**Kick-off: wheel magazine for the five-axis tool grinder**

Our customers grind cutters unattended overnight and need more than one set of wheels. We need an eight-station rotary tool changer magazine, in its own side cabinet, that stores grinding wheel packs and presents them to the spindle. We will build 40 a year, at a unit cost of no more than 12,000 euros.

**Packs.** Up to 5 kg each, with wheels of 50 to 250 mm on an HSK 50 arbor (DIN 69893), all between 30 and 140 mm from its gripper groove. Each pack travels with its coolant manifold, 104.5 mm wide with R14 ends, centred 198 mm behind the arbor's axis and 88 mm from its groove toward the wheels. The spindle may pull or push with 260 N at most. No pack may drop, with or without power and air.

**Fit.** The grinder's frame offers a vertical face with three pairs of M8 bolts, 365 mm apart and 80 mm high, and two 8 mm locating pins. Its base has a row of six M5 bolts, 205 mm apart. The hand-over line lies 415 mm to the right of the last bolt pair, with the arbor's groove 4 mm beyond it; the grinder's axes do the final moves in height and depth. While grinding, nothing may stand more than 240 mm to the right of that pair.

**Room.** 1,250 mm wide, 1,450 mm high and 700 mm deep in front of the frame face. Behind that face 100 mm is free, and 550 mm over the last 250 mm at the spindle end. Mass without packs: 230 kg at most.

**Duty.** The magazine's own moves may take 12 s per change. Stored packs must be shielded from spray while grinding. Oil must return to the grinder's tub, not the floor. The control must know whether a pack and its manifold are present. After an emergency stop everything stays where it is.

**Supplies.** Servo power, 24 V DC and air at 6 bar. The operator's door belongs to the grinder.

# The design

**Getting a pack to the spindle**

The hand-over line is 415 mm beyond the last bolt pair, yet while grinding nothing may pass 240 mm. Something must travel. A fixed magazine with a separate swap arm needs a second set of powered grippers and two hand-overs per change. I move the whole star instead. Its axis parks 400 mm left of the last bolt pair, the packs sit on a grip radius of 415 mm, and a 400 mm slide brings a station to the line.

The arbors lie parallel to their arms, taper outward and wheels inward. Each arm is cranked forward so that the arbor's axis is 171 mm in front of the arm. Once seated, a 250 mm wheel clears the blade by 171 − 125 = 46 mm, and the next arm's crank by more than 35 mm. The arbor seat lies 101 mm to one side of the arm. Turning the star onto a waiting pack would therefore bring the jaws in askew by atan(101/415) = 13.7°. So the star stands still with its arm level and jaws down, and the grinder lifts the pack straight in.

**Holding 5 kg without power**

Powered grippers would need air or current across a turning joint. I use pairs of leaf springs with acetal jaws, so no cable or hose turns with the star. Two leaves hold the arbor and two, behind the arm, hold the manifold.

The leaves are laser-cut from full-hard 301 strip, 25 × 2.5 mm. An arbor jaw's bead enters the HSK groove, and a cheek bears on the flange against the wheels' overhang. The relaxed seats are 46 mm apart and the flange is 50 mm, so each leaf stays spread by 2 mm. Passing the toes takes about 5.2 mm and 135 N; beside the washers that gives 135 × 87 / (25 × 2.5² / 6) = 450 MPa, on strip of the 1,300 MPa class. I estimate up to 165 N for a dry arbor and 85 N for the manifold, 250 N together.

The arm sees 260 N at the crank's tip. That twists the blade with 260 × 0.208 = 54 N m. At the weakest place, the outer holder groove with 14 × 52 mm left, the shear is about 20 MPa, which can raise 80 MPa of tension beside the groove's tapped holes. Sand-cast A356 carries that in the T6 temper, with a yield of about 165 MPa; the material entry must still name that temper. Milling the arm from solid would start from a block of about 28 kg for a piece under 2 kg, and 320 arms a year don't repay a die. Sand casting suits the cost aim; it asks for draft, 2 mm edge radii and machining only at foot, grooves, leaf pocket and tip. Two dowels, one in a slot, place each foot on the hub.

**Turning the star in 135 mm of depth**

Four neighbouring packs on an otherwise empty star give the worst unbalance, at most 49 N × 0.415 m × 2.61 = 53 N m. Pushing in a dry pack adds 165 × 0.415 + 85 × 0.33 = 97 N m, so the drive must hold 150 N m; with oiled jaws it is 121.

A motor and gearbox in line with the axle won't fit: only 135 mm lie between carriage and rear lining, and the motor alone is 150 mm long. I lay a 400 W servo along the carriage, on a 15:1 right-angle gearbox, with a 5 mm pitch belt from 36 teeth to a 256-tooth ring. That makes 106.7:1, and exactly 32 teeth per station. Continuous torque is 1.27 × 106.7 × 0.9 = 122 N m. The amplifier is limited to 160 N m at the star, below the gearbox's 30 × 7.1 = 213 and the belt's estimated 192. An emergency stop cuts the servo's torque, so the brake alone must hold the 150 N m. One of 1.3 N m would hold only 1.3 × 106.7 = 139 N m; the motor has one of 1.6 N m, which holds 1.6 × 106.7 = 171 N m. At 90°/s the motor runs at 1,600 rpm, well inside its 3,000.

The star turns on a fixed 42CrMo4 axle in a matched pair of 7208 bearings. Full packs hang 226 mm in front of the pair, and the spindle may pull down there with 260 N: (392 + 260) N × 0.226 m = 147 N m, plus about 16 N m from the star's own weight. Even if the rows acted only at their mid-planes, 24 mm apart, each would see about 7 kN, well within its static rating of more than 20 kN. Spacer and housing shoulder are ground to one width to keep the preload.

**The slide, and what stops it**

The slide needs only two positions, so the cost aim decides for a 50 mm air cylinder over a second servo and screw. It gives 1,178 N pushing and 990 N pulling at 6 bar. The moving mass is about 96 kg: star 28, carriage 28, packs 40. Reaching 300 mm/s in 0.1 s takes 290 N. At the outer stop the absorber takes ½ × 96 × 0.3² + 1,178 × 0.012 = 18 J, against its 30 J.

Two size 20 rails, 116 mm apart, carry four blocks. The overhung weight and the spindle's pull come to about 290 N m, or 2.5 kN over that spacing, small for these blocks, each rated above 25 kN static. The rails sit on a milled 6061 bed on a 50 × 150 × 8 mm steel tube. Three pads welded to the tube reach through the cabinet's sheets, so the beam meets the grinder metal to metal and no sheet lies in the load path.

**Keeping spray out and oil in**

A loaded star sweeps a radius of about 475 mm, and when out its axis is 165 mm inside the right wall. It needs ±445 mm of height there; the opening is 1,130 mm high and 500 mm deep. A shutter lifting upward would more than use up the 1,450 mm. A hinged door would swing through the grinding room. So the shutter slides 500 mm backward into the free strip behind the cabinet, on a 25 mm rodless cylinder (295 N), with rubber lips round the opening.

At 40 a year the cabinet is 2 mm DC01, laser-cut, folded and welded, with no tools to pay for. The floor is a pan: floor and rear wall are one sheet, a tube rims the open left side, and a 25 mm drain leads to the tub.

**Signals, cables and hoses**

An ultrasonic sensor looks for the pack, and a lever on a 5 N m vane actuator feels for the manifold. An inductive switch checks the star at every step. Two conduits loop from beam to carriage: one for motor and encoder cables, one for four hoses and a sensor cable. Slide, shutter and feeler have 5/3 valves with pilot checks, which trap the air when current or supply fails. With a plain 5/2 valve the feeler could swing back after a stop. The board's valve terminal has seven poles, for six solenoids and their common wire.

**Putting it together**

Beam, bed and rails come first, then the carriage with axle, cylinder and checking station. The hub goes on with the belt already round its ring; the drive enters from behind, and a jack screw tensions the belt. Valves, cabinet and shutter follow. The arms, built up on a master arbor, go on last, each with four screws from the front, so a damaged arm changes quickly. A new belt needs the whole star taken off. I accept that for a drive this flat.

**Check against the brief**

- Eight stations, 250 mm wheels: missed at the hand-over. Seated, a wheel keeps about 8 mm from its own arm's crank, 13 mm from the next wheel and 20 mm from the front lip. But a pack must sink 48 mm to leave its jaws, and neighbours with 250 mm wheels over the full 30 to 140 mm touch after 13.3 / sin 45° = 19 mm. Even beside an empty station, the next crank is only about 1 mm away. The packs' spacing on the star must grow, or the buyer must say whether such packs may be kept apart.
- 5 kg: open until the drop test below.
- 260 N at the spindle: to be tested. The 250 N estimate for dry jaws leaves little margin; if they need more, their ramps or leaves must change.
- No dropped packs: to be tested. There is no positive catch; I estimate that an oiled pack, jaws down, stays in up to 170 N, 3.5 times its weight. Should one slip, the arms need a catch.
- Frame, base and hand-over line: met, with three pads, six M5 threads and 415 mm.
- Parked limit: met, 218 of 240 mm.
- Room: met, at 1,114 of 1,250 mm wide, 1,275 of 1,450 mm high and 625 of 700 mm deep; behind the frame face 47 of 100 mm generally and 471 of 550 mm in the strip.
- Mass: to be weighed. I budgeted 185 kg, but the pieces add up to about 200 kg, still under 230.
- 12 s: to be tested. At rated speeds, with a half turn each time the star moves, the sequence takes 2.0 + 0.7 + 2.0 + 2.0 + 1.3 + 1.1 = 9.1 s, without ramps.
- Spray and oil: to be tested, the pan with water.
- Presence of pack and manifold: sensed, to be tested with real packs.
- Emergency stop: to be tested. The brake's 171 N m holds the 53 N m unbalance, and also a dry pack being pushed in (150 N m); until the stop the servo holds that pack, with only 10 N m to spare. Trapped air holds slide, shutter and feeler. A test must show that a leaking vane doesn't let the lever creep. With the drive's friction, a turning star can load the belt with 171 / 0.9 = 190 N m before the brake slips, against an estimated 192, so a stop at full speed with eight packs must show that no tooth jumps.
- Supplies: met; servo power, 24 V and air at 6 bar feed everything.
- 40 a year: met, with no piece needing a costly tool.
- 12,000 euros: not costed. Cast arms, the air slide and folded sheet serve it.

design.py (build123d, millimetres) builds the pieces and their assembly, and ends with product, the parts list, where each made piece names the folder of its shop programs. Its other words: bodies: what moves as one, the first standing still; joins: how the copies of a body hold; joints: a tree, each at 0 in the pose drawn; after: joints that move first; stops: copies that meet at the end of a range; couples: gears, screws, belts and cables; cables: drawn only; order: each copy with the way it comes from, and how far; show: about six seconds of the product at work; stands: false if it is held, hung or bolted down; mounted: what a wall, door or bench holds; bends: pressed aside as the other moves; part_of: the larger machine; carries: the load of its use; yearly: how many are made in a year; spec: the ratings, loads, sizes and flows of such a product; drives: what moves each axis; tools: tool points with their payload; unit: two parts of one bought reducer or screw; tolerances: datums, sizes and fits that matter, by piece. Part 1 of 4:

FILE: design.py
"""Eight-station grinding wheel changer of a CNC tool grinder, in its side cabinet.

Places are given as x (along the beam) and z (up) from the star's axis, and as y (into the cabinet) from the front
face of the arm feet. Plates are drawn with their front face on XY and their thickness toward -Z.
"""

import math
from functools import cache

from build123d import *


HUB_Z = 600  # height of the star's axis
LEAD_IN = 0.5  # chamfer on seats and spigots

# Metric screws: pitch, clearance hole, counterbore, cap head, hexagon key
PITCH = {3: 0.5, 4: 0.7, 5: 0.8, 6: 1, 8: 1.25, 10: 1.5}
CLEAR = {3: 3.4, 4: 4.5, 5: 5.5, 6: 6.6, 8: 9, 10: 11}
CBORE = {5: 10, 6: 11, 8: 15}
HEAD = {3: 5.5, 4: 7, 5: 8.5, 6: 10, 8: 13, 10: 16}
KEY = {3: 2.5, 4: 3, 5: 4, 6: 5, 8: 6, 10: 8}
HEXAGON = {8: (13, 5.3)}  # head of ISO 4017: across flats, height
SINK = 2.24  # countersink of ISO 10642, in screw diameters
DRILL_POINT = 140
DOWEL_D, DOWEL_L, DOWEL_HOLE = 6, 20, 11.5
DOWEL_SLOT_L, DOWEL_SLOT_W, DOWEL_SLOT_DEPTH = 8, 6.08, 10  # one dowel locates in a hole, the other clocks in a slot
DOWEL_POSITION = 0.1


def polar(radius, angle):
    return radius * math.cos(math.radians(angle)), radius * math.sin(math.radians(angle))


def ring_of(radius, count, start=0):
    return [polar(radius, start + 360 / count * k) for k in range(count)]


def grid(xs, ys):
    return [(x, y) for y in ys for x in xs]


def square(side, x=0, y=0):
    return grid((x - side / 2, x + side / 2), (y - side / 2, y + side / 2))


def shifted(points, x, y):
    return [(x + u, y + v) for u, v in points]


# ---------------------------------------------------------------- star
STATIONS = 8
STEP = 360 / STATIONS
STAR_ANGLE = 6.5  # first arm above level

# Arm: X outward, Y anticlockwise, Z forward
FOOT_R_IN, FOOT_R_OUT, FOOT_T, FOOT_GAP = 151, 208, 30, 3
FOOT_HOLES = [polar(r, a) for r in (160, 197.5) for a in (-18, 18)]
FOOT_CBORE = 6
FOOT_DOWELS = [polar(170, a) for a in (-10, 10)]
ARM_T, ARM_EDGE_R, ROOT_R, COVE = 19, 2, 12, 5
ARM_STRAIGHT = -28  # the clockwise edge
ARM_ROOT, ARM_KNEE, ARM_TIP = 47, 24, 6  # the tapered edge
CRANK_IN, CRANK_OUT, CRANK_L = 397, 418, 201
TIP_SHOULDER = 1.5  # the front leaf is pushed against it, the rear leaf against its pocket's floor; one cutter makes both
CRANK_TOP = CRANK_L + TIP_SHOULDER
KNEE_R_IN, KNEE_R_OUT, KNEE_FLAT, FLANK_R = 6, 25, 12, 60
LUG_OUT, TIP_LUG, REAR_LUG, NOTCH = 433, 186, 166, 415  # the two lugs that carry the arbor leaves
GROOVE_FLOOR, GROOVE_W = -14, 25  # seats of the leaf holders
POCKET_W, POCKET_R = 12.5, 4.5  # room for the rear leaf and its nut plate
CAST_DRAFT = 1  # degrees, plus and minus about the drawn faces

# Leaf spring, full-hard strip (1.4310 +C1300): X from its root to its tip
LEAF_L, LEAF_W, LEAF_T, LEAF_NECK_W = 117, 25, 2.5, 13
LEAF_SHOULDER, LEAF_NECK = 63, 70
LEAF_HOLES = [(8, 5), (20, -5)]
LEAF_SEAT = 99  # middle of the jaw's seat

# Jaws: X along the leaf, Y away from it, Z along the arbor. An arbor jaw's seat, bead and cheek fit HSK 50 to DIN 69893.
HSK_FLANGE_D, HSK_GROOVE_ANGLE, HSK_RIB = 50, 60, 8  # the rib: from the groove's middle to the flange's face toward the wheels
JAW_HEEL, JAW_NOSE, JAW_RAMP = -23, 18, 28  # the ramp leads in at the toe, degrees
JAW_HOLES = (-16, -7, 14)
JAW_W, JAW_WAIST, JAW_HORN, TOE_R, BEAD_START = 14, 7, 17, 2, -53  # arbor jaw; the bead starts so many degrees before the seat's middle
BEAD_W, BEAD_H, BEAD_POINT = 6.6, 3.2, 5  # on the ramp the bead rises to a point, which finds the groove from 3 aside
BEAD_Z = (JAW_W - BEAD_W) / 2
CHEEK_H, CHEEK_PLAY, CHEEK_FLARE = 3, 0.1, 1.2  # a flat cheek on the flange's face takes the wheels' overhang without prying the leaves open
CHEEK_Z = BEAD_Z - HSK_RIB - CHEEK_PLAY
MANIFOLD_JAW_W, MANIFOLD_BEAD_W, MANIFOLD_BEAD_H = 12, 6.5, 2
MANIFOLD_JAW = (14, 9.5, 19, 7)  # seat radius, waist, height of the horn, x of the toe; for a manifold 104.5 wide with R14 ends
# A seated arbor spreads each leaf by the preload, and by 5.2 as it passes the toes (135 N, 450 MPa beside the washers). It goes in
# and comes out with 115 N when oiled and 165 N when dry, a manifold with 60 to 85 N. A 5 kg pack whose middle hangs 92 from the
# groove binds on the cheeks: oiled, and with the jaws down, it stays in up to 170 N, three and a half times its weight.
JAW_PRELOAD = 2

GRIP_R, GRIP_ROOT = 415, -2  # arbor leaves: their middle line and root
REAR_SEAT = CRANK_L - (HSK_FLANGE_D + 2 * JAW_WAIST - 2 * JAW_PRELOAD)
GRIP_HOLES = [(GRIP_R + v, GRIP_ROOT - u) for u, v in LEAF_HOLES]
POCKET_FLOOR, POCKET_END = GRIP_R - LEAF_W / 2, GRIP_ROOT + POCKET_R
NUT_PLATE_L, NUT_PLATE_W, NUT_PLATE_T = 28, 24, 6
GRIP_WASHER_T = 1

# Manifold leaves and their holders on the back of the arm
HOLDER_T, HOLDER_H, HOLDER_END = 16, 23, 22
HOLDER_X = (278, 384)
HOLDER_SCREWS = (-22.5, 14)
HOLDER_THREAD = 8.5
CLIP_ROOT, CLIP_MID = 5, -LEAF_W / 2 - 0.2  # root of these leaves; their middle below the groove's floor
CLIP_HOLES = [(CLIP_ROOT - u, CLIP_MID + v) for u, v in LEAF_HOLES]
GROOVES = [(HOLDER_X[0] + HOLDER_T / 2 - GROOVE_W, HOLDER_X[0] + HOLDER_T / 2),
           (HOLDER_X[1] - HOLDER_T / 2, HOLDER_X[1] - HOLDER_T / 2 + GROOVE_W)]

LABEL_R, LABEL_W, LABEL_ARC, LABEL_T = 180, 11, 16, 0.5

# Hub and toothed ring
HUB_D, HUB_T, HUB_BORE = 424, 15, 76
HUB_FLARE_D, HUB_FLARE_ANGLE = 411, 30  # outside the belt the rim's back slopes away from the pulley
HUB_FLARE_W, HUB_FLARE_SLOPE = (HUB_D - HUB_FLARE_D) / 2, math.tan(math.radians(HUB_FLARE_ANGLE))
REGISTER_D, REGISTER_H, REGISTER_PLAY = 350, 2, 0.08
HUB_Y = FOOT_T
BELT_PITCH, BELT_W, BELT_BACK, BELT_TOOTH_R, PITCH_LINE = 5, 32, 1.7, 1.5, 0.57  # HTD 5M
BELT_GROOVE_DEPTH, BELT_GROOVE_R, BELT_FLANK, BELT_TIP_R = 2.15, 1.65, 5, 0.5  # groove H5M to ISO 13050
RING_TEETH, PULLEY_TEETH = 256, 36
RING_R, PULLEY_R = (teeth * BELT_PITCH / math.tau - PITCH_LINE for teeth in (RING_TEETH, PULLEY_TEETH))
RING_T, RING_Y, BELT_Y = 33, HUB_Y + HUB_T, 45.5  # the hub's rim guides the belt in front, the pulley's one flange behind
RING_SCREW_R, RING_CBORE = 186, 6.5
RING_HOLES = ring_of(RING_SCREW_R, STATIONS)
RING_RELIEF_W, RING_RELIEF_DEPTH = 4, 2.5  # the teeth are milled from both sides as far as this groove
FLAGS, FLAG_THREAD = ring_of(RING_SCREW_R, STATIONS, STEP / 2), 14  # one passes the reference switch at each step

# Bearings 7208, a matched pair back to back on a fixed axle; spacer and shoulder are ground to one width
BEARING_D, BEARING_OD, BEARING_W, BEARING_GAP = 40, 80, 18, 6
SEAT_TIGHT, SEAT_PLAY = 0.02, 0.015  # the outer rings turn and are tight (N6); the inner ones slide under the nut (g5)
FRONT_BEARING_Y = 34
REAR_BEARING_Y = FRONT_BEARING_Y + BEARING_W + BEARING_GAP
SEAL_D, SEAL_W, SEAL_Y = 50, 8, REAR_BEARING_Y + BEARING_W
SPACER_OD, SPACER_ID, SPACER_RIM_D, SPACER_STEP = 50, 40.1, 69, 1  # the rim centres it in the housing until the axle is in
HOUSING_Y = RING_Y + REGISTER_H
SPIGOT_D, SPIGOT_PLAY, SPIGOT_L = 90, 0.04, HOUSING_Y - FRONT_BEARING_Y
SPIGOT_DEPTH = SPIGOT_L + 0.5
HOUSING_FLANGE_D, HOUSING_FLANGE_T, HOUSING_D, HOUSING_SHOULDER_D = 130, 10, 96, 70
HOUSING_L = SEAL_Y + SEAL_W - HOUSING_Y
HOUSING_HOLES, HOUSING_THREAD = ring_of(56, 8), 11.5
AXLE_Y, AXLE_END_Y, AXLE_FLANGE_D, AXLE_RECESS, AXLE_PLAY = 97, 11.5, 100, 8, 0.03
AXLE_FLANGE_T = AXLE_RECESS - 0.2  # flange and screw heads stay under the carriage's back, on which the risers sit
AXLE_THREAD_L, AXLE_PITCH, AXLE_RELIEF_D, AXLE_RELIEF_W = 21.5, 1.5, 37.6, 3.5
AXLE_HOLES, AXLE_RECESS_D, CAP_THREAD = ring_of(37, 6), AXLE_FLANGE_D + 1, 12
NUT_D, NUT_T = 75, 22
CAP_D, CAP_T, CAP_CHAMFER = 48, 6, 1.5

# ---------------------------------------------------------------- slide
STROKE = 400
CARRIAGE_Y, CARRIAGE_T = 85, 20
CARRIAGE_BACK = CARRIAGE_Y + CARRIAGE_T
CARRIAGE_LEFT, CARRIAGE_RIGHT, CARRIAGE_HALF, CARRIAGE_TOP = -382, 185, 75, 275
CARRIAGE_BEND, CARRIAGE_SLANT = -290, 60
CARRIAGE_NOTCH, CARRIAGE_NOTCH_HALF = -321, 28
RAIL_Z, RAIL_Y, RAIL_FROM, RAIL_L = 58, 175, -415, 940  # profile rail size 20
RAIL_W, RAIL_H, RAIL_CBORE, RAIL_CAP_T, NIPPLE_D, NIPPLE_L = 20, 17.5, 8.5, 3, 6, 12
RAIL_HOLES = [RAIL_FROM + 15 + 60 * k for k in range(16)]
BLOCK_L, BLOCK_W, BLOCK_H, BLOCK_LIFT = 77.5, 44, 30, 4.6
BLOCK_HOLES = grid((-18, 18), (-16, 16))
RISER_X, RISER_L, RISER_W, RISER_T = -160, 460, 45, RAIL_Y - BLOCK_H - CARRIAGE_BACK
RISER_BLOCKS = (-198, 198)
RISER_THREADS, RISER_THREAD = [(s * x, -12) for x in (91, 141, 166, 199) for s in (-1, 1)], 21
RISER_HOLES, RISER_CBORE = [p for x in RISER_BLOCKS for p in shifted(BLOCK_HOLES, x, 0)], 5.5
RISER_DOWELS = [(-30, 0), (30, 0)]
CARRIAGE_ROWS = [(RISER_X + x, side * (RAIL_Z + z)) for side in (1, -1) for x, z in RISER_THREADS if abs(RISER_X + x) > AXLE_FLANGE_D / 4]
CARRIAGE_DOWELS = shifted(RISER_DOWELS, RISER_X, RAIL_Z)
CARRIAGE_CBORE = 8.5

BED_FROM, BED_TO, BED_Y, BED_T = -452, 525, 173, 18
BED_HOLES, BED_CBORE = grid(range(-360, 500, 210), (-30, 30)), 6.5
RAIL_SEAT_W, RAIL_SEAT_R = 20.2, 4.5
BEAM_D, BEAM_H, BEAM_WALL, BEAM_R, BEAM_FACED = 50, 150, 8, 12, 1  # the tube's front is milled flat for the bed
BED_SETBACK = 2  # the bed's edges stand back, so that stops, valves and brackets sit on the beam alone
BED_W = BEAM_H - 2 * BED_SETBACK
BEAM_Y = BED_Y + BED_T - BEAM_FACED
BEAM_MID, BEAM_TOP = BEAM_Y + BEAM_D / 2, BEAM_H / 2
WALL_SCREWS = grid((-400, -110, 180, 470), (-40, 40))
# Three pads, faced after welding, reach through both sheets and past the screw heads to the grinder's frame
PAD_XS, PAD_W, PAD_H, PAD_T, PAD_ROOM = (-330, 35, 400), 40, 110, 15, 7
PAD_HOLES, PAD_DOWEL_D = [(0, -40), (0, 40)], 8  # six M8 from behind; a round pin in the first pad and a diamond pin in the last
PAD_WINDOW = (PAD_W + 2 * PAD_ROOM, PAD_H + 2 * PAD_ROOM, PAD_ROOM)
HOST_BOLTS = [p for x in PAD_XS for p in shifted(PAD_HOLES, x, 0)]
EARTH_AT = (300, 40)  # one screw earths cabinet and beam

# Air cylinder to ISO 15552, bore 50
CYLINDER_Y, CYLINDER_BORE, CYLINDER_W, CYLINDER_CAP = 139, 50, 64, 40
STROKE_RESERVE = 3  # at each end, so that the stops end the travel and the piston doesn't
CYLINDER_L, CYLINDER_SCREWS, CYLINDER_PILOT = STROKE + 2 * STROKE_RESERVE + 106, square(46.5), 40
ROD_D, ROD_OUT, ROD_THREAD_D, ROD_THREAD_L = 20, 37 + STROKE_RESERVE, 16, 32
ANCHOR_X, ANCHOR_W, ANCHOR_H, ANCHOR_Y = -402, 50, 70, 105
# The rod's nut clamps a steel sleeve, which floats 2 to each side in the anchor
SLEEVE_D, SLEEVE_BORE, SLEEVE_FLANGE_D, SLEEVE_FLANGE_T, SLEEVE_PLAY, ROD_WASHER_T = 21, 16.5, 40, 4, 0.2, 6
CYLINDER_X = ANCHOR_X + SLEEVE_FLANGE_T + ROD_OUT
MOUNT_X, MOUNT_T, MOUNT_W, MOUNT_RECESS = CYLINDER_X + CYLINDER_L, 30, 66, 5
MOUNT_REACH = CYLINDER_Y - CARRIAGE_BACK
MOUNT_THREADS, MOUNT_THREAD = (-9, 9), 16
ANCHOR_EAR_W, ANCHOR_EAR_T, ANCHOR_EAR_H = 35, 10, 144
ANCHOR_HOLES = [(-32, -59), (-32, 59)]
ANCHOR_WALL, ANCHOR_BORE, ANCHOR_NUT_ROOM = 12, 25, 46
SLEEVE_L = ANCHOR_WALL + SLEEVE_PLAY

# End stops under the beam
LUG_X, STOP_Z, LUG_L, LUG_W, LUG_T = -60, -100, 40, 28, 61
LUG_THREADS, LUG_THREAD = [(-10, 0), (10, 0)], 16
STOP_FACES = (LUG_X - LUG_L / 2, LUG_X + LUG_L / 2 + STROKE)
STOP_SETBACK, STOP_NOSE_W, STOP_NOSE_Y, STOP_HEAD_W, STOP_HEAD_D = 22, 24, 112, 96, 42
STOP_H, STOP_RELIEF, STOP_RELIEF_Y = 40, 9, -31
STOP_X = (STOP_FACES[0] - STOP_SETBACK, STOP_FACES[1] + STOP_SETBACK)
STOP_HOLES, STOP_DOWELS = [(-19, 0), (19, 0)], [(-38, 0), (38, 0)]  # the dowels take the 160 N m with which a stop twists its block
DAMPER_Y, DAMPER_D, DAMPER_PITCH, DAMPER_L = 130, 14, 1.5, 75
END_SWITCH_Y, END_SWITCH_D, END_SWITCH_L, END_SWITCH_GAP = 156, 8, 50, 1

# Star drive
DRIVE_X, DRIVE_Z, GEAR_RATIO = -200, 126.5, 15  # for a belt of 268 teeth, eight of them in the pulley
DRIVE_SHAFT_D, DRIVE_WINDOW = 16, 64  # the pulley comes through the window from behind
BELT_SLACK, BELT_TAKE_UP = 6, 3  # how far the drive slides down and up
# The gearbox sits on a plate in a recess of the carriage. Its two clamp screws stand clear of hub and belt. Sizes from the pulley's axis.
DRIVE_CLAMPS, DRIVE_WASHER_T = [(-44, -21), (-16, 44)], 1.6
DRIVE_PLATE_T, DRIVE_PLATE_BORE = 8, 24
DRIVE_PLATE = [(32, -32, 6), (32, 32, 6), (-6, 32, 3), (-6, 53, 6), (-22, 53, 6), (-54, -8, 10), (-54, -32, 6)]
DRIVE_RECESS = [(32.5, -39, 6), (32.5, 36, 6), (-5, 36), (-5, 57, 6), (-60, 57), (-110, -39)]
GEARBOX_W, GEARBOX_L, GEARBOX_AXIS = 64, 62, 34
GEARBOX_HOLES = ring_of(34, 4, 45)
MOTOR_W, MOTOR_L, MOTOR_FLANGE_T, MOTOR_SHAFT_D, MOTOR_PILOT = 60, 150, 8, 14, 50
MOTOR_HOLES, MOTOR_PLUGS = ring_of(35, 4, 45), (55, 120)
PULLEY_Y, PULLEY_L, PULLEY_FLANGE_D, PULLEY_WASHER_T = BELT_Y, 34, 62, 2
JACK_X, JACK_Z, JACK_L, JACK_W, JACK_T, JACK_AXIS, JACK_THREAD = 18, 175, 36, 14, 25, 18, 22  # x from the pulley's axis
JACK_HOLES = [(-12, 0), (12, 0)]
REFERENCE_AT, REFERENCE_D, REFERENCE_Y, REFERENCE_L = (0, RING_SCREW_R), 12, 84.5, 45
CARRIAGE_THREAD = 13
CABLE_CLAMP_AT, CABLE_CLAMP_W, CABLE_CLAMP_H = (21, 194), 16, 44  # strain relief of the motor's cables
MOTOR_CABLE_D, MOTOR_CABLE_Z, ENCODER_CABLE_D, ENCODER_CABLE_Z = 9, 220, 6.5, 206

# Checking station: X outward from the star's axis, Y anticlockwise
CHECK_ANGLE, CHECK_T = 150, 6
CHECK_INDEX = 26  # this turn of the star brings a station before the sensor and the feeler
CHECK_IN, CHECK_OUT, CHECK_LOW, CHECK_HIGH = 289, 448, 60, -70
CHECK_WINDOW = (322, 432, -45, 42)
CHECK_TAB, CHECK_TAB_HOLES = (244, -75, -123), grid((255, 278), (-86, -112))
SWIVEL_AT, SWIVEL_CAP_D, SWIVEL_W, SWIVEL_FLANGE_T, SWIVEL_L = (399, 5), 64, 72, 10, 46
SWIVEL_Y = CARRIAGE_BACK + 2 * CHECK_T
SWIVEL_HOLES = square(58)
SWIVEL_PLATE_HOLES = [(309, 30), (309, -30), (345, -56), (410, -56)]
SENSOR_AT, SENSOR_D, SENSOR_PITCH, SENSOR_Y, SENSOR_L = (465, -17), 30, 1.5, 88, 62
SENSOR_BAR_T, SENSOR_BAR_HOLES = 8, [(440, 35), (440, -52)]
FEELER_Y, FEELER_T, FEELER_L, FEELER_W, FEELER_EYE, FEELER_SQUARE, FEELER_SWING = 56, 6, 132, 19, 38, 12, 60
SPLITTER_AT, SPLITTER_T, SPLITTER_HOLES = (410, 60), 14, [(-6, -9), (16, -9)]

# Conduits: depth, height of the upper run, height of the lower run
CONDUITS = {"power": (219, 268, 112), "air": (192, 256, 124)}
CONDUIT_D, CONDUIT_LOOP_X, FITTING_D, FITTING_BORE, FITTING_L = 21, -372, 20, 17, 24
BRACKET_T, BRACKET_R, BRACKET_FOOT = 4, 4, 34
BRACKET_REACH = BRACKET_FOOT + BRACKET_R + BRACKET_T
MOVING_BRACKET_AT, MOVING_BRACKET_W, MOVING_BRACKET_LEG = (15, 260), 48, 121
FIXED_BRACKET_AT, FIXED_BRACKET_W, FIXED_BRACKET_LEG = (200, 207), 62, 61
MOVING_BRACKET_HOLES, FIXED_BRACKET_HOLES = [(-5, 13), (14, 13)], [(BEAM_MID - FIXED_BRACKET_AT[1], y) for y in (8, 22)]

# Valves and pressure switch on the beam
VALVE_AT, VALVE_L, VALVE_D, VALVE_H = (437.5, 212), 75, 56, 26
VALVE_HOLES = [(x, BEAM_MID - VALVE_AT[1]) for x in (-28, 28)]
VALVE_SEATS, VALVE_WALL_HOLE = (-17, 0, 17), 14  # the air inlet passes the rear wall
VALVE_STACKS = (10, 10, 10)  # slide, feeler, shutter: each stands on a plate of pilot check valves
SWITCH_AT, SWITCH_W, SWITCH_H, SWITCH_HOLES = (545, 191), 22, 80, [(-5, 0), (5, 0)]
SWITCH_PLATE, SWITCH_PLATE_T, SWITCH_PLATE_HOLES = (480, 560, 178, 224), 6, [(490, BEAM_MID), (512, BEAM_MID)]

# ---------------------------------------------------------------- cabinet
SHEET, SHEET_R = 2, 2
CLINCH_HOLE, CLINCH_SHANK, CLINCH_D, CLINCH_T = 5.4, 0.9, 7.9, 2  # self-clinching nut M4
BACK_PLATE_Y, BACK_PLATE_T, BACK_PLATE_R = BEAM_Y + BEAM_D, 3, 3
SHELF_Z, SHELF_Y, SHELF_FROM, SHELF_TO = 287, 150, -448, 478
WALL_Y, WALL_X, FRONT_Y = BACK_PLATE_Y + BACK_PLATE_T, 565, -370
FLOOR_Z, ROOF_Z, FLOOR_FRONT, ROOF_BACK, COVE_R = -568, 620, -280, 175, 40
# Folded sheets are lists of (flat length, angle of the bend after it, inner radius).
SHELL_FOLDS = [(WALL_Y - COVE_R - FLOOR_FRONT, 90, COVE_R), (ROOF_Z - FLOOR_Z - 2 * COVE_R, 90, COVE_R),
               (WALL_Y - COVE_R - ROOF_BACK, 0, 0)]
DRAIN_AT, DRAIN_D = (480, -245), 25  # oil runs out of the floor into the grinder's tub
WALL_PLUGS, WALL_PLUG_D = grid((-394, -92), [316]), 4
LEFT_X, JAMB_Y, JAMB_W = -390, 130, 29
LEFT_LOW, LEFT_HIGH = (17, 2330), (28, 830)  # the two arcs of the left side: angle, radius
SILL_Z, SILL_SLOPE, SILL_TOP_Y, FRONT_X = -376, 55, -320, 220
HEADER_W, HEADER_H, HEADER_WALL, HEADER_X, HEADER_ANGLE = 20, 40, 2, -378, 36.5
SILL_FLAT = 20  # the sill's share of the floor
EDGE_W, EDGE_WALL, EDGE_R = 30, 2, 3
EDGE_FROM = FLOOR_FRONT - SILL_FLAT - EDGE_W / 2 / math.tan(math.radians(SILL_SLOPE))  # its axis at the cut
OPENING = (-320, 180, -550, 580)  # y from, y to, z from, z to
TUBE_W, TUBE_H, TUBE_WALL, TUBE_R, TUBE_TO = 30, 50, 5, 7.5, 720  # frame round the opening
BASE_BOLTS = range(-340, TUBE_TO, 205)  # six M5 from the grinder's base into the threshold
POST_SCREWS, LINTEL_SCREWS = (-535, -175, 150, 475), (170, 15, -140, -295)
POST_YS, LINTEL_Z = (OPENING[0] - TUBE_H / 2, OPENING[1] + TUBE_H / 2), OPENING[3] + TUBE_H / 2
FRAME_SCREWS = [*grid(POST_YS, POST_SCREWS)[1:], *grid(LINTEL_SCREWS, [LINTEL_Z])]  # the sill takes the place of one
WIPER_X, SHUTTER_GAP = WALL_X + SHEET + TUBE_W, 8
# The wiper's section: inward from the opening's edge, and off the frame. Its arched lip presses on the shutter's sheet, and
# slopes both ways so that the strips and the sheet's edge pass over it.
WIPER_LAND, WIPER_PRESS = 20, 0.5
WIPER_SECTION = [(-WIPER_LAND, 0), (0, 0), (10, 6.8), (15, 3.3), (16, 4.5), (11, SHUTTER_GAP + WIPER_PRESS), (9, SHUTTER_GAP + WIPER_PRESS),
                 (1, 3), (-WIPER_LAND, 3)]
WIPER_SETBACK = 12  # the front wiper stands back on its post, out of a 250 wheel's way
WIPER_YS = (OPENING[0] - WIPER_SETBACK, OPENING[1])
SHUTTER_X, SHUTTER_FROM, SHUTTER_TO, SHUTTER_LOW, SHUTTER_STROKE = WIPER_X + SHUTTER_GAP, -330, 190, -583, 500
SHUTTER_MID = (SHUTTER_FROM + SHUTTER_TO) / 2
STRIP_W, STRIP_YS, STRIP_SPAN = 16, [140 - 104 * k for k in range(5)], (-530, 560)
LIFTER_W, LIFTER_H, LIFTER_CAP, LIFTER_CAR_L, LIFTER_CAR_H = 30, 40, 30, 140, 30  # rodless cylinder
LIFTER_Z, LIFTER_X = OPENING[3] + TUBE_H, WALL_X + SHEET + TUBE_W / 2
LIFTER_CAR_SPAN = 360  # two carriages this far apart take the shutter's tilt as a pair of forces
LIFTER_FROM = SHUTTER_MID - (LIFTER_CAR_SPAN + LIFTER_CAR_L) / 2 - LIFTER_CAP
LIFTER_L = SHUTTER_STROKE + LIFTER_CAR_SPAN + LIFTER_CAR_L + 2 * LIFTER_CAP
LIFTER_CARS = [LIFTER_CAP + LIFTER_CAR_L / 2 + k * LIFTER_CAR_SPAN for k in (0, 1)]
LIFTER_HOLES = (8, 22, LIFTER_L - 22, LIFTER_L - 8)
LIFTER_CAR_HOLES = [p for x in LIFTER_CARS for p in shifted(grid((-50, 50), (-8, 8)), x, LIFTER_H / 2)]
GUIDE_W, GUIDE_H, GUIDE_SLOT, GUIDE_DEPTH, GUIDE_Z = 16, 28, 3, 13, -600
GUIDE_HOLE_D, GUIDE_WASHER_T = 5.5, 0.8  # wide holes under washers let the acetal grow
GUIDE_SLOT_Y = WIPER_X - SHUTTER_X - SHEET / 2
GUIDE_FROM, GUIDE_HOLES, GUIDE_HOLE_Z = OPENING[0] - TUBE_H, range(-320, TUBE_TO, 165), 10
GUIDE_DRAINS, GUIDE_DRAIN_D = [y + step for y in GUIDE_HOLES[:-1] for step in (40, 125)], 8  # they open the slot's floor to the wet side
# A guard closes the pocket behind the cabinet into which the shutter opens
GUARD_T, GUARD_FROM, GUARD_LIP, GUARD_SPAN = 1.5, WALL_Y + SHEET + 2, 45, (-590, 620)
GUARD_YS = (290, 490, 690)
GUARD_SCREWS = grid(GUARD_YS, (OPENING[2] - TUBE_H / 2, LINTEL_Z))
CATCH_AT, CATCH_ANGLE, CATCH_SPAN = (-418, 482), 68, 52
CATCH_HOLES = shifted([polar(s * CATCH_SPAN / 2, CATCH_ANGLE) for s in (-1, 1)], *CATCH_AT)
ROOF_ROWS, ROOF_WINDOW_R = (160, 40, -35, -187), 8
# Windows of the roof lattice: x of the rear left, rear right, front right and front left corner
ROOF_REAR_ROW = [(-300, 0, 72, -165), (36, 250, 256, 108), (280, 503, 432, 290)]
ROOF_FRONT_ROW = [(-70, 123, 212, 135), (158, 261, 267, 246), (286, 392, 314, 294)]
ROOF_CORNERS = [[(462, 40), (504, 40), (504, 108)], [(418, -35), (506, -35), (506, -290), (286, -290)]]
PANE_T, PANE = 3, [(-350, 173), (530, 173), (530, -315), (250, -315), (-350, 130)]  # one clear sheet lies on the lattice

# Electrics on the rear wall
EARTH_T, EARTH_REACH, EARTH_WASHER_T = 1, 20, 0.7
SOCKETS, SOCKET_D, ENCODER_SOCKET_D, SOCKET_Y = {"power": (372, 126), "encoder": (340, 100)}, 20, 16, 222
BOX_AT, BOX_L, BOX_W, BOX_H, BOX_WALL, BOX_Y = (302, 225), 240, 160, 50, 3, WALL_Y + SHEET
BOX_FLANGE, BOX_HOLES, LID_HOLES = (272, 110), grid((-128, 128), (-42, 42)), grid((-113, 113), (-73, 73))
GROMMET_AT, GROMMET_D, HOSE_GROMMET_AT, HOSE_GROMMET_D = (382, 212), 25, (543, 297), 20
# Each cable and hose has a hole of its own that grips and seals it: x, z, diameter
GROMMET_WAYS = {"carriage": (-4, 3, 5), "valves": (2.5, 5, 5), "pressure": (6, -1.5, 3), "slide in": (-2.5, -6, 3), "slide out": (2.5, -6, 3)}
HOSE_WAYS = ((-3.8, 0, 6), (3.8, 0, 6))
BOARD_AT, BOARD_L, BOARD_W, BOARD_T, BOARD_LIFT = (272, 225), 80, 120, 1.6, 8
BOARD_HOLES = grid((-24, 24), (-54, 54))
BOARD_Y = BOX_Y + BOX_WALL + BOARD_LIFT
BOX_PORT_Y = BOX_Y + 26


# ================================================================ features
def spun(points):
    """A solid of revolution about Z from (radius, z) corners."""
    return Solid.revolve(Face(Wire.make_polygon([(r, 0, z) for r, z in points])), 360, Axis.Z)


def point_of(d):
    return d / 2 / math.tan(math.radians(DRILL_POINT / 2))


def drilled_for(size, depth):
    """Depth of the pilot hole under a blind thread."""
    return depth + 3 * PITCH[size]


class TappedHole(BasePartObject):
    """A blind thread toward -Z, with its pilot hole."""

    def __init__(self, size, depth):
        pilot, deep = size - PITCH[size], drilled_for(size, depth)
        super().__init__(spun([(0, 0), (size / 2, 0), (size / 2, -depth), (pilot / 2, -depth), (pilot / 2, -deep),
                               (0, -deep - point_of(pilot))]), mode=Mode.SUBTRACT)


class Bore(BasePartObject):
    """A plain hole toward -Z, with or without a lead-in and a drill's point."""

    def __init__(self, d, depth, lead_in=0, point=False):
        mouth = [(d / 2 + lead_in, 0), (d / 2, -lead_in)] if lead_in else [(d / 2, 0)]
        super().__init__(spun([(0, 0), *mouth, (d / 2, -depth), (0, -depth - point * point_of(d))]), mode=Mode.SUBTRACT)


class Counterbore(BasePartObject):
    """A clearance hole toward -Z with room for a cap head."""

    def __init__(self, size, head, depth):
        super().__init__(spun([(0, 0), (CBORE[size] / 2, 0), (CBORE[size] / 2, -head), (CLEAR[size] / 2, -head),
                               (CLEAR[size] / 2, -depth), (0, -depth)]), mode=Mode.SUBTRACT)


class Countersink(BasePartObject):
    """A clearance hole toward -Z for a screw to ISO 10642."""

    def __init__(self, size, depth):
        rim, hole = SINK * size / 2, CLEAR[size] / 2
        super().__init__(spun([(0, 0), (rim, 0), (hole, hole - rim), (hole, -depth), (0, -depth)]), mode=Mode.SUBTRACT)


class DowelSlot(BasePartObject):
    """A blind slot toward -Z with a lead-in, turned from X by an angle."""

    def __init__(self, angle):
        with BuildPart(mode=Mode.PRIVATE) as slot:
            with BuildSketch():
                SlotOverall(DOWEL_SLOT_L, DOWEL_SLOT_W, angle)
            extrude(amount=-DOWEL_SLOT_DEPTH)
            with BuildSketch():
                SlotOverall(DOWEL_SLOT_L + 2 * LEAD_IN, DOWEL_SLOT_W + 2 * LEAD_IN, angle)
            extrude(amount=-LEAD_IN, taper=45)
        super().__init__(slot.part, mode=Mode.SUBTRACT)


class Rod(BasePartObject):
    """A round length along Z."""

    def __init__(self, d, z0, z1, mode=Mode.ADD):
        super().__init__(spun([(0, z0), (d / 2, z0), (d / 2, z1), (0, z1)]), mode=mode)


class Slab(BasePartObject):
    """A block between two values of each axis."""

    def __init__(self, xs, ys, zs, mode=Mode.ADD):
        corner = Plane((min(xs), min(ys), min(zs)))
        super().__init__(Solid.make_box(*(abs(b - a) for a, b in (xs, ys, zs)), corner), mode=mode)


class Turned(BasePartObject):
    """A half section of (radius, z) corners, revolved about Z."""

    def __init__(self, *points, mode=Mode.ADD):
        super().__init__(spun(points), mode=mode)


class Outline(BaseSketchObject):
    """A polygon of (x, y) corners; a third number rounds that corner."""

    def __init__(self, *corners, mode=Mode.ADD):
        face = Face(Wire.make_polygon([c[:2] for c in corners]))
        for x, y, *radius in corners:
            if radius:
                face = face.fillet_2d(radius[0], [face.vertices().sort_by_distance((x, y, 0))[0]])
        super().__init__(face if face.normal_at().Z > 0 else -face, mode=mode)


def box_corners(x0, x1, y0, y1, radius):
    return [(x0, y0, radius), (x1, y0, radius), (x1, y1, radius), (x0, y1, radius)]


def holes(points, d):
    """Round holes in the open sketch."""
    with Locations(*points):
        Circle(d / 2, mode=Mode.SUBTRACT)


def from_behind(points, z):
    """Places on the face at z from which holes run toward +Z."""
    return Locations(*[Location((x, y, z), (180, 0, 0)) for x, y in points])


def fold_path(folds, t, offset=0):
    """Edges of a folded sheet's section, offset from its underside. It starts at the origin along +X."""
    point, angle, edges = Vector(0, 0), 0, []
    for length, turn, radius in folds:
        along, up = Vector(*polar(1, angle)), Vector(*polar(1, angle + 90))
        edges.append(Edge.make_line(point + up * offset, point + along * length + up * offset))
        point += along * length
        if turn:
            centre = point + up * (radius + t if turn > 0 else -radius)
            arm = point + up * offset - centre
            edges.append(Edge.make_three_point_arc(*(centre + arm.rotate(Axis.Z, turn * f) for f in (0, 0.5, 1))))
            point, angle = centre + (point - centre).rotate(Axis.Z, turn), angle + turn
    return edges


class Folded(BaseSketchObject):
    """Section of a folded sheet."""

    def __init__(self, folds, t):
        under, over = fold_path(folds, t), fold_path(folds, t, t)
        ends = [Edge.make_line(under[0] @ 0, over[0] @ 0), Edge.make_line(under[-1] @ 1, over[-1] @ 1)]
        super().__init__(Face(Wire(under + over + ends)))


# ================================================================ star
@cache
def arm_side(tip=CRANK_TOP):
    """The casting seen from its edge: blade, knee, crank and two lugs."""
    with BuildSketch() as side:
        Outline((FOOT_R_IN - 20, 0), (FOOT_R_IN - 20, -ARM_T), (CRANK_OUT, -ARM_T, KNEE_R_OUT), (CRANK_OUT, REAR_SEAT - 3, 3),
                (LUG_OUT, REAR_SEAT - 3, 3), (LUG_OUT, REAR_LUG, 3), (NOTCH, REAR_LUG, 4), (NOTCH, TIP_LUG, 4),
                (LUG_OUT, TIP_LUG, 3), (LUG_OUT, tip), (CRANK_IN, tip), (CRANK_IN, 0, KNEE_R_IN))
    return side.sketch


@cache
def foot_plan():
    """One eighth of the ring of feet."""
    with BuildSketch() as foot:
        Circle(FOOT_R_OUT)
        Circle(FOOT_R_IN, mode=Mode.SUBTRACT)
        apex = FOOT_GAP / 2 / math.sin(math.radians(STEP / 2))
        Outline((apex, 0), *shifted([polar(2 * FOOT_R_OUT, s * STEP / 2) for s in (-1, 1)], apex, 0), mode=Mode.INTERSECT)
    return foot.sketch


@cache
def arm_plan():
    """Foot and blade from the front, with the fillets at the root."""
    with BuildSketch() as plan:
        add(foot_plan())
        start = FOOT_R_OUT - 15
        Outline((start, ARM_STRAIGHT), (LUG_OUT + 5, ARM_STRAIGHT), (LUG_OUT + 5, ARM_KNEE), (CRANK_IN - KNEE_FLAT, ARM_KNEE, FLANK_R),
                (start, ARM_ROOT))
        roots = [v for v in plan.vertices() if abs(math.hypot(v.X, v.Y) - FOOT_R_OUT) < 0.01 and abs(v.Y) < ARM_ROOT + 1]
        fillet(roots, ROOT_R)
    return plan.sketch


def crank_taper():
    """What the crank loses on its anticlockwise side, in the plane YZ."""
    rise = (ARM_TIP - ARM_KNEE) / (CRANK_L - KNEE_FLAT)
    return [(ARM_KNEE, KNEE_R_IN), (ARM_KNEE, KNEE_FLAT, FLANK_R), (ARM_TIP + 10 * rise, CRANK_L + 10), (ARM_ROOT, CRANK_L + 10),
            (ARM_ROOT, KNEE_R_IN)]


def flank_edges(blank):
    """Where the two flanks of the casting meet its broad faces, from the foot to the lugs."""
    def broad(face):
        return all(abs(face.normal_at(u, v).Y) < 0.03 for u, v in ((0.1, 0.1), (0.9, 0.9)))

    outer = [e for f in blank.faces() if broad(f) for e in f.edges() if math.hypot((e @ 0.5).X, (e @ 0.5).Y) > FOOT_R_OUT - 1]
    return [e for e in outer if outer.count(e) == 1 and (e @ 0.5).Z < CRANK_L - 1]


@cache
def arm_cove():
    """The fillet between the back of the blade and the foot."""
    with BuildPart() as cove:
        with BuildSketch(Plane.XZ):
            Outline(*[(FOOT_R_OUT + r, z - ARM_T) for r, z in ((-2, 3), (-2, -COVE), (COVE, -COVE), (COVE, 3))])
            with Locations((FOOT_R_OUT + COVE, -ARM_T - COVE)):
                Circle(COVE, mode=Mode.SUBTRACT)
        revolve(axis=Axis.Z)
        Slab((0, CRANK_IN), (ARM_STRAIGHT + ARM_EDGE_R, ARM_ROOT - 2 * ARM_EDGE_R), (0, -FOOT_T), mode=Mode.INTERSECT)
    return cove.part


@cache
def make_arm():
    side, plan, foot, cove = arm_side(), arm_plan(), foot_plan(), arm_cove()
    with BuildPart() as arm:
        with BuildSketch(Plane.XZ):
            add(side)
        extrude(amount=FOOT_R_IN, both=True)
        with BuildSketch(Plane.XY.offset(-FOOT_T)):
            add(plan)
        extrude(amount=CRANK_L + 2 * FOOT_T, mode=Mode.INTERSECT)
        with BuildSketch(Plane.YZ):
            Outline(*crank_taper())
        extrude(amount=LUG_OUT + 10, mode=Mode.SUBTRACT)
        fillet(flank_edges(arm.part), ARM_EDGE_R)
        with BuildSketch(Plane.XY.offset(-ARM_T / 2)):
            add(foot)
        extrude(amount=ARM_T / 2 - FOOT_T)
        add(cove)
        with Locations(*FOOT_HOLES):
            Counterbore(6, FOOT_CBORE, FOOT_T)
        with from_behind(FOOT_DOWELS[:1], -FOOT_T):
            Bore(DOWEL_D, DOWEL_HOLE + 1, LEAD_IN, point=True)
        with from_behind(FOOT_DOWELS[1:], -FOOT_T):
            DowelSlot(90)
        for groove in GROOVES:
            Slab(groove, (-ARM_ROOT, ARM_ROOT), (-FOOT_T, GROOVE_FLOOR), mode=Mode.SUBTRACT)
        with from_behind(grid(HOLDER_X, HOLDER_SCREWS), GROOVE_FLOOR):
            TappedHole(5, HOLDER_THREAD)
        with BuildSketch(Plane.YZ.offset(POCKET_FLOOR)):
            Outline(*box_corners(2 * ARM_STRAIGHT, POCKET_END, REAR_SEAT - POCKET_W, REAR_SEAT, POCKET_R))
        extrude(amount=LUG_OUT - POCKET_FLOOR, mode=Mode.SUBTRACT)
        Slab((POCKET_FLOOR, LUG_OUT), (2 * ARM_STRAIGHT, ARM_ROOT), (CRANK_L, CRANK_TOP), mode=Mode.SUBTRACT)
        with Locations(*[(x, y, CRANK_L) for x, y in GRIP_HOLES]):
            Bore(CLEAR[5], CRANK_L - REAR_SEAT)
    return arm.part


@cache
def make_leaf_spring():
    half = [(0, LEAF_W / 2, 1), (LEAF_SHOULDER, LEAF_W / 2, 3), (LEAF_NECK, LEAF_NECK_W / 2, 3), (LEAF_L, LEAF_NECK_W / 2, 1.5)]
    with BuildPart() as leaf:
        with BuildSketch():
            Outline(*half, *[(x, -y, r) for x, y, r in reversed(half)])
            holes(LEAF_HOLES, CLEAR[5])
            holes([(LEAF_SEAT + x, 0) for x in JAW_HOLES], CLEAR[3])
        extrude(amount=LEAF_T)
    return leaf.part


FLANK = math.tan(math.radians(HSK_GROOVE_ANGLE / 2))
SEAT_R = HSK_FLANGE_D / 2
SEAT_AT = Vector(0, JAW_WAIST + SEAT_R)
TOE_AT = SEAT_AT + polar(SEAT_R + TOE_R, JAW_RAMP - 90)
RAMP_OUT, RAMP_ON = Vector(*polar(1, 90 - JAW_RAMP)), Vector(*polar(1, -JAW_RAMP))  # square to the ramp, and down it
RAMP_AT = TOE_AT + RAMP_OUT * TOE_R
RAMP_L = (JAW_NOSE - RAMP_AT.X) / RAMP_ON.X


def jaw_blank(horn, x, y):
    """A jaw's outline before its seat is cut; x, y is a point of its ramp."""
    ramp = math.tan(math.radians(JAW_RAMP))
    return [(JAW_HEEL, 0), (JAW_NOSE, 0), (JAW_NOSE, y - (JAW_NOSE - x) * ramp), (0, y + x * ramp), (0, horn), (JAW_HEEL, horn)]


def bead_section(point, out, high):
    """The bead across its run, at a point of the seat or the ramp."""
    half = [(-0.5, BEAD_W / 2), (0, BEAD_W / 2), (high, BEAD_W / 2 - high * FLANK)]
    return Face(Wire.make_polygon([point + out * h + (0, 0, BEAD_Z + z) for h, z in [*half, *[(h, -z) for h, z in reversed(half)]]]))


@cache
def arbor_jaw_body():
    """Sole, seat, toe and ramp."""
    toe = TOE_AT + polar(TOE_R, 90 + JAW_RAMP)
    with BuildSketch() as body:
        Outline(*jaw_blank(JAW_HORN, RAMP_AT.X, RAMP_AT.Y))
        with Locations(SEAT_AT):
            Circle(SEAT_R, mode=Mode.SUBTRACT)
        Outline(*[(p.X, p.Y) for p in (toe, RAMP_AT, RAMP_AT + (0, TOE_R), toe + (0, TOE_R))], mode=Mode.SUBTRACT)
        with Locations(TOE_AT):
            Circle(TOE_R)
    return body.sketch


@cache
def arbor_jaw_bead():
    """Along the seat, over the toe and down the ramp to its point."""
    heel, toe, end = Vector(*polar(1, BEAD_START + 90)), Vector(*polar(1, JAW_RAMP + 90)), RAMP_AT + RAMP_ON * RAMP_L
    with BuildPart() as bead:
        revolve(bead_section(SEAT_AT - heel * SEAT_R, heel, BEAD_H), Axis(SEAT_AT, (0, 0, 1)), JAW_RAMP - BEAD_START)
        revolve(bead_section(TOE_AT + toe * TOE_R, toe, BEAD_H), Axis(TOE_AT, (0, 0, -1)), 2 * JAW_RAMP)
        extrude(bead_section(RAMP_AT, RAMP_OUT, BEAD_POINT), RAMP_L, RAMP_ON)
        with BuildSketch():
            Outline(*[(p.X, p.Y) for p in (RAMP_AT + RAMP_OUT * BEAD_H, end + RAMP_OUT * BEAD_POINT, RAMP_AT + RAMP_OUT * BEAD_POINT)])
            Outline((JAW_HEEL, JAW_HORN), (0, JAW_HORN), (0, SEAT_AT.Y), (JAW_HEEL, SEAT_AT.Y))
        extrude(amount=JAW_W, mode=Mode.SUBTRACT)
    return bead.part


@cache
def arbor_jaw_cheek():
    lip = SEAT_R - CHEEK_H
    with BuildPart() as cheek:
        with BuildSketch(Plane.XY.offset(CHEEK_Z)):
            Outline(*jaw_blank(JAW_HORN, RAMP_AT.X, RAMP_AT.Y))
        extrude(amount=-JAW_W / 2 - CHEEK_Z)
        with Locations(SEAT_AT):
            Turned((0, -JAW_W), (lip, -JAW_W), (lip, CHEEK_Z - CHEEK_FLARE * FLANK), (lip + CHEEK_FLARE, CHEEK_Z), (0, CHEEK_Z), mode=Mode.SUBTRACT)
    return cheek.part


@cache
def make_arbor_jaw():
    """The front jaw; its cheek looks toward the hub."""
    body, bead, cheek = arbor_jaw_body(), arbor_jaw_bead(), arbor_jaw_cheek()
    with BuildPart() as block:
        extrude(body, JAW_W / 2, both=True)
        add(bead)
        add(cheek)
        with Locations(*[Plane.XZ.location * Pos(x, 0) for x in JAW_HOLES]):
            Bore(3, JAW_HORN)
    return block.part


@cache
def make_rear_arbor_jaw():
    front_jaw = make_arbor_jaw()
    with BuildPart() as block:
        add(front_jaw)
        mirror(about=Plane.XY, mode=Mode.REPLACE)
    return block.part


def manifold_jaw_blank():
    seat, waist, horn, toe = MANIFOLD_JAW
    return jaw_blank(horn, toe, waist + seat - math.sqrt(seat ** 2 - toe ** 2))


@cache
def make_manifold_jaw():
    seat, waist, horn, _ = MANIFOLD_JAW
    half, foot, crest = MANIFOLD_JAW_W / 2, MANIFOLD_BEAD_W / 2, MANIFOLD_BEAD_W / 2 - MANIFOLD_BEAD_H * FLANK
    with BuildPart() as block:
        with BuildSketch():
            Outline(*manifold_jaw_blank())
        extrude(amount=half, both=True)
        with Locations((0, waist + seat)):
            Turned((0, -half), (seat, -half), (seat, -foot), (seat - MANIFOLD_BEAD_H, -crest), (seat - MANIFOLD_BEAD_H, crest),
                   (seat, foot), (seat, half), (0, half), mode=Mode.SUBTRACT)
        with Locations(*[Plane.XZ.location * Pos(x, 0) for x in JAW_HOLES]):
            Bore(3, horn)
    return block.part


@cache
def make_nut_plate():
    with BuildPart() as plate:
        with BuildSketch():
            Outline(*box_corners(0, NUT_PLATE_L, -NUT_PLATE_W / 2, NUT_PLATE_W / 2, 2))
            holes(LEAF_HOLES, 5)
        extrude(amount=NUT_PLATE_T)
    return plate.part


@cache
def make_leaf_holder():
    with BuildPart() as holder:
        with BuildSketch(Plane.YZ):
            Outline((ARM_STRAIGHT, 0), (ARM_STRAIGHT, -HOLDER_H), (HOLDER_END, -HOLDER_H), (HOLDER_END, 0))
            holes(CLIP_HOLES, 5)
        extrude(amount=HOLDER_T / 2, both=True)
        with Locations(*[(0, y) for y in HOLDER_SCREWS]):
            Bore(CLEAR[5], HOLDER_H)
    return holder.part


@cache
def make_station_label():
    with BuildPart() as label:
        with BuildSketch():
            Circle(LABEL_R + LABEL_W / 2)
            Circle(LABEL_R - LABEL_W / 2, mode=Mode.SUBTRACT)
            Outline((0, 0), polar(2 * LABEL_R, -LABEL_ARC / 2), polar(2 * LABEL_R, LABEL_ARC / 2), mode=Mode.INTERSECT)
        extrude(amount=LABEL_T)
    return label.part


def at_stations(points):
    """The same points at every station."""
    return [tuple(Vector(*p).rotate(Axis.Z, STEP * k))[:2] for k in range(STATIONS) for p in points]


@cache
def make_hub():
    back, register = -HUB_T - REGISTER_H, (REGISTER_D - REGISTER_PLAY) / 2
    with BuildPart() as hub:
        Turned((0, 0), (HUB_D / 2, 0), (HUB_D / 2, HUB_FLARE_W * HUB_FLARE_SLOPE - HUB_T), (HUB_FLARE_D / 2, -HUB_T), (register, -HUB_T),
               (register, back + LEAD_IN), (register - LEAD_IN, back), (0, back))
        Bore(HUB_BORE, -back)
        with from_behind([(0, 0)], back):
            Bore(SPIGOT_D, SPIGOT_DEPTH, LEAD_IN)
        with Locations(*at_stations(FOOT_HOLES), *RING_HOLES):
            Bore(6, -back)
        with Locations(*at_stations(FOOT_DOWELS)):
            Bore(DOWEL_D, DOWEL_HOLE + 1, LEAD_IN, point=True)
        with from_behind(HOUSING_HOLES, back):
            TappedHole(6, HOUSING_THREAD)
    return hub.part


def groove_centres(radius):
    """A groove on the X axis: the centres of its round floor and of the tip radius at its +Y side, and the normal of that flank."""
    floor, normal = Vector(radius - BELT_GROOVE_DEPTH + BELT_GROOVE_R, 0), Vector(*polar(1, 90 + BELT_FLANK))
    foot, up = floor + normal * (BELT_GROOVE_R + BELT_TIP_R), Vector(*polar(1, BELT_FLANK))
    return floor, foot + up * (math.sqrt((radius - BELT_TIP_R) ** 2 - foot.dot(normal) ** 2) - foot.dot(up)), normal

def toothed(radius, teeth):
    """Outline of an HTD pulley: grooves with a round floor, flared flanks and rounded tips."""
    floor, tip, normal = groove_centres(radius)
    rim = tip.normalized()
    side = [floor + normal * BELT_GROOVE_R, tip - normal * BELT_TIP_R, tip + (rim - normal).normalized() * BELT_TIP_R, rim * radius]
    other, step = [Vector(p.X, -p.Y) for p in side], 360 / teeth
    pitch = [Edge.make_three_point_arc(*other[:0:-1]), Edge.make_line(other[1], other[0]),
             Edge.make_three_point_arc(other[0], floor - (BELT_GROOVE_R, 0), side[0]), Edge.make_line(side[0], side[1]),
             Edge.make_three_point_arc(*side[1:]), Edge.make_three_point_arc(side[3], polar(radius, step / 2), other[3].rotate(Axis.Z, step))]
    return Face(Wire([edge.rotate(Axis.Z, step * k) for k in range(teeth) for edge in pitch]))


@cache
def make_toothed_ring():
    wide = (RING_T - RING_RELIEF_W) / 2
    with BuildPart() as ring:
        extrude(toothed(RING_R, RING_TEETH), amount=RING_T, dir=(0, 0, -1))
        Turned((RING_R - RING_RELIEF_DEPTH, -wide), (RING_R + 1, -wide), (RING_R + 1, wide - RING_T), (RING_R - RING_RELIEF_DEPTH, wide - RING_T),
               mode=Mode.SUBTRACT)
        Bore(REGISTER_D, RING_T, LEAD_IN)
        with from_behind(RING_HOLES, -RING_T):
            Counterbore(6, RING_CBORE, RING_T)
        with from_behind(FLAGS, -RING_T):
            TappedHole(8, FLAG_THREAD)
    return ring.part


@cache
def make_bearing_housing():
    seat, spigot, shoulder = (BEARING_OD - SEAT_TIGHT) / 2, (SPIGOT_D - SPIGOT_PLAY) / 2, SPIGOT_L - BEARING_W
    with BuildPart() as housing:
        Turned((seat + LEAD_IN, SPIGOT_L), (spigot - LEAD_IN, SPIGOT_L), (spigot, SPIGOT_L - LEAD_IN), (spigot, 0),
               (HOUSING_FLANGE_D / 2, 0), (HOUSING_FLANGE_D / 2, -HOUSING_FLANGE_T), (HOUSING_D / 2, -HOUSING_FLANGE_T),
               (HOUSING_D / 2, LEAD_IN - HOUSING_L), (HOUSING_D / 2 - LEAD_IN, -HOUSING_L), (seat + LEAD_IN, -HOUSING_L),
               (seat, LEAD_IN - HOUSING_L), (seat, shoulder - BEARING_GAP), (HOUSING_SHOULDER_D / 2, shoulder - BEARING_GAP),
               (HOUSING_SHOULDER_D / 2, shoulder), (seat, shoulder), (seat, SPIGOT_L - LEAD_IN))
        with Locations(*HOUSING_HOLES):
            Bore(CLEAR[6], HOUSING_FLANGE_T)
    return housing.part


@cache
def make_axle():
    end, collar, seat, land = AXLE_Y - AXLE_END_Y, AXLE_Y - SEAL_Y, (BEARING_D - SEAT_PLAY) / 2, (SEAL_D - AXLE_PLAY) / 2
    relief = end - AXLE_THREAD_L
    with BuildPart() as axle:
        Turned((0, -AXLE_FLANGE_T), (AXLE_FLANGE_D / 2, -AXLE_FLANGE_T), (AXLE_FLANGE_D / 2, 0), (land, 0), (land, collar - 1),
               (land - 1, collar), (seat, collar), (seat, relief - AXLE_RELIEF_W), (AXLE_RELIEF_D / 2, relief - AXLE_RELIEF_W),
               (AXLE_RELIEF_D / 2, relief), (BEARING_D / 2, relief), (BEARING_D / 2, end - 1), (BEARING_D / 2 - 1, end), (0, end))
        with from_behind(AXLE_HOLES, -AXLE_FLANGE_T):
            Countersink(8, AXLE_FLANGE_T)
        with Locations((0, 0, end)):
            TappedHole(6, CAP_THREAD)
    return axle.part


@cache
def make_bearing_spacer():
    with BuildPart() as spacer:
        Rod(SPACER_OD, 0, -BEARING_GAP)
        Rod(SPACER_RIM_D, -SPACER_STEP, SPACER_STEP - BEARING_GAP)
        with Locations((0, 0, 0), Location((0, 0, -BEARING_GAP), (180, 0, 0))):
            Bore(SPACER_ID, BEARING_GAP / 2, LEAD_IN)
    return spacer.part


@cache
def make_centre_cap():
    with BuildPart() as cap:
        Turned((0, 0), (CAP_D / 2 - CAP_CHAMFER, 0), (CAP_D / 2, -CAP_CHAMFER), (CAP_D / 2, -CAP_T), (0, -CAP_T))
        Countersink(6, CAP_T)
    return cap.part


# ================================================================ carriage
def on_check(points):
    """Points of the checking station as x, z of the carriage."""
    return [tuple(Vector(*p).rotate(Axis.Z, CHECK_ANGLE))[:2] for p in points]


DRIVE_SCREWS = shifted(DRIVE_CLAMPS, DRIVE_X, DRIVE_Z)
CARRIAGE_BLOCK_SCREWS = [*grid([MOUNT_X + MOUNT_T / 2], MOUNT_THREADS), *shifted(LUG_THREADS, LUG_X, STOP_Z)]
CARRIAGE_JACK_SCREWS = shifted(JACK_HOLES, DRIVE_X + JACK_X, JACK_Z)
CARRIAGE_BRACKET_SCREWS = [(MOVING_BRACKET_AT[0] + BRACKET_REACH - v, MOVING_BRACKET_AT[1] - u) for u, v in MOVING_BRACKET_HOLES]


def drive_slot(x, y, d):
    """The way of something round as the drive slides."""
    with BuildSketch(mode=Mode.PRIVATE) as slot:
        with Locations((x, y + (BELT_TAKE_UP - BELT_SLACK) / 2)):
            SlotCenterToCenter(BELT_TAKE_UP + BELT_SLACK, d, rotation=90)
    return slot.sketch


@cache
def make_carriage_plate():
    slots = [drive_slot(DRIVE_X, DRIVE_Z, DRIVE_WINDOW), *[drive_slot(x, y, CLEAR[6]) for x, y in DRIVE_SCREWS]]
    left, half, notch = CARRIAGE_LEFT, CARRIAGE_HALF, CARRIAGE_NOTCH_HALF
    run = (CARRIAGE_TOP - half) / math.tan(math.radians(CARRIAGE_SLANT))
    tab = (LUG_X - LUG_L, LUG_X + LUG_L, STOP_Z - 20)
    with BuildPart() as plate:
        with BuildSketch():
            Outline((left, -half, 10), (tab[0], -half, 10), (tab[0], tab[2], 10), (tab[1], tab[2], 10), (tab[1], -half, 10),
                    (CARRIAGE_RIGHT, -half, 10), (CARRIAGE_RIGHT, half, 10), (CARRIAGE_RIGHT - run, CARRIAGE_TOP, 10),
                    (CARRIAGE_BEND + run, CARRIAGE_TOP, 10), (CARRIAGE_BEND, half, 10), (left, half, 10), (left, notch, 3),
                    (CARRIAGE_NOTCH, notch, 8), (CARRIAGE_NOTCH, -notch, 8), (left, -notch, 3))
            holes([REFERENCE_AT], REFERENCE_D)
            holes(AXLE_HOLES, 8)
            add(slots, mode=Mode.SUBTRACT)
        extrude(amount=-CARRIAGE_T)
        with BuildSketch(Plane.XY.offset(-CARRIAGE_T)):
            with Locations((DRIVE_X, DRIVE_Z)):
                Outline(*DRIVE_RECESS)
        extrude(amount=DRIVE_PLATE_T, mode=Mode.SUBTRACT)
        with Locations(*CARRIAGE_ROWS, *CARRIAGE_BLOCK_SCREWS):
            Counterbore(8, CARRIAGE_CBORE, CARRIAGE_T)
        with from_behind([(0, 0)], -CARRIAGE_T):
            Bore(AXLE_RECESS_D, AXLE_RECESS)
        with from_behind([(0, 0)], AXLE_RECESS - CARRIAGE_T):
            Bore(SEAL_D, CARRIAGE_T, LEAD_IN)
        with from_behind(CARRIAGE_DOWELS[:1], -CARRIAGE_T):
            Bore(DOWEL_D, DOWEL_HOLE + 1, LEAD_IN, point=True)
        with from_behind(CARRIAGE_DOWELS[1:], -CARRIAGE_T):
            DowelSlot(0)
        with from_behind([*on_check(CHECK_TAB_HOLES), *CARRIAGE_BRACKET_SCREWS], -CARRIAGE_T):
            TappedHole(6, CARRIAGE_THREAD)
        with from_behind([*CARRIAGE_JACK_SCREWS, CABLE_CLAMP_AT], -CARRIAGE_T):
            TappedHole(5, CARRIAGE_THREAD)
    return plate.part


@cache
def make_drive_plate():
    with BuildPart() as plate:
        with BuildSketch():
            Outline(*DRIVE_PLATE)
            holes([(0, 0)], DRIVE_PLATE_BORE)
            holes(DRIVE_CLAMPS, 6)
        extrude(amount=-DRIVE_PLATE_T)
        with Locations(*GEARBOX_HOLES):
            Countersink(5, DRIVE_PLATE_T)
    return plate.part


@cache
def make_riser():
    with BuildPart() as riser:
        with BuildSketch():
            Rectangle(RISER_L, RISER_W)
        extrude(amount=-RISER_T)
        with Locations(*RISER_HOLES):
            Counterbore(5, RISER_CBORE, RISER_T)
        with Locations(*RISER_THREADS):
            TappedHole(8, RISER_THREAD)
        with Locations(*RISER_DOWELS):
            Bore(DOWEL_D, DOWEL_HOLE + 1, LEAD_IN, point=True)
    return riser.part
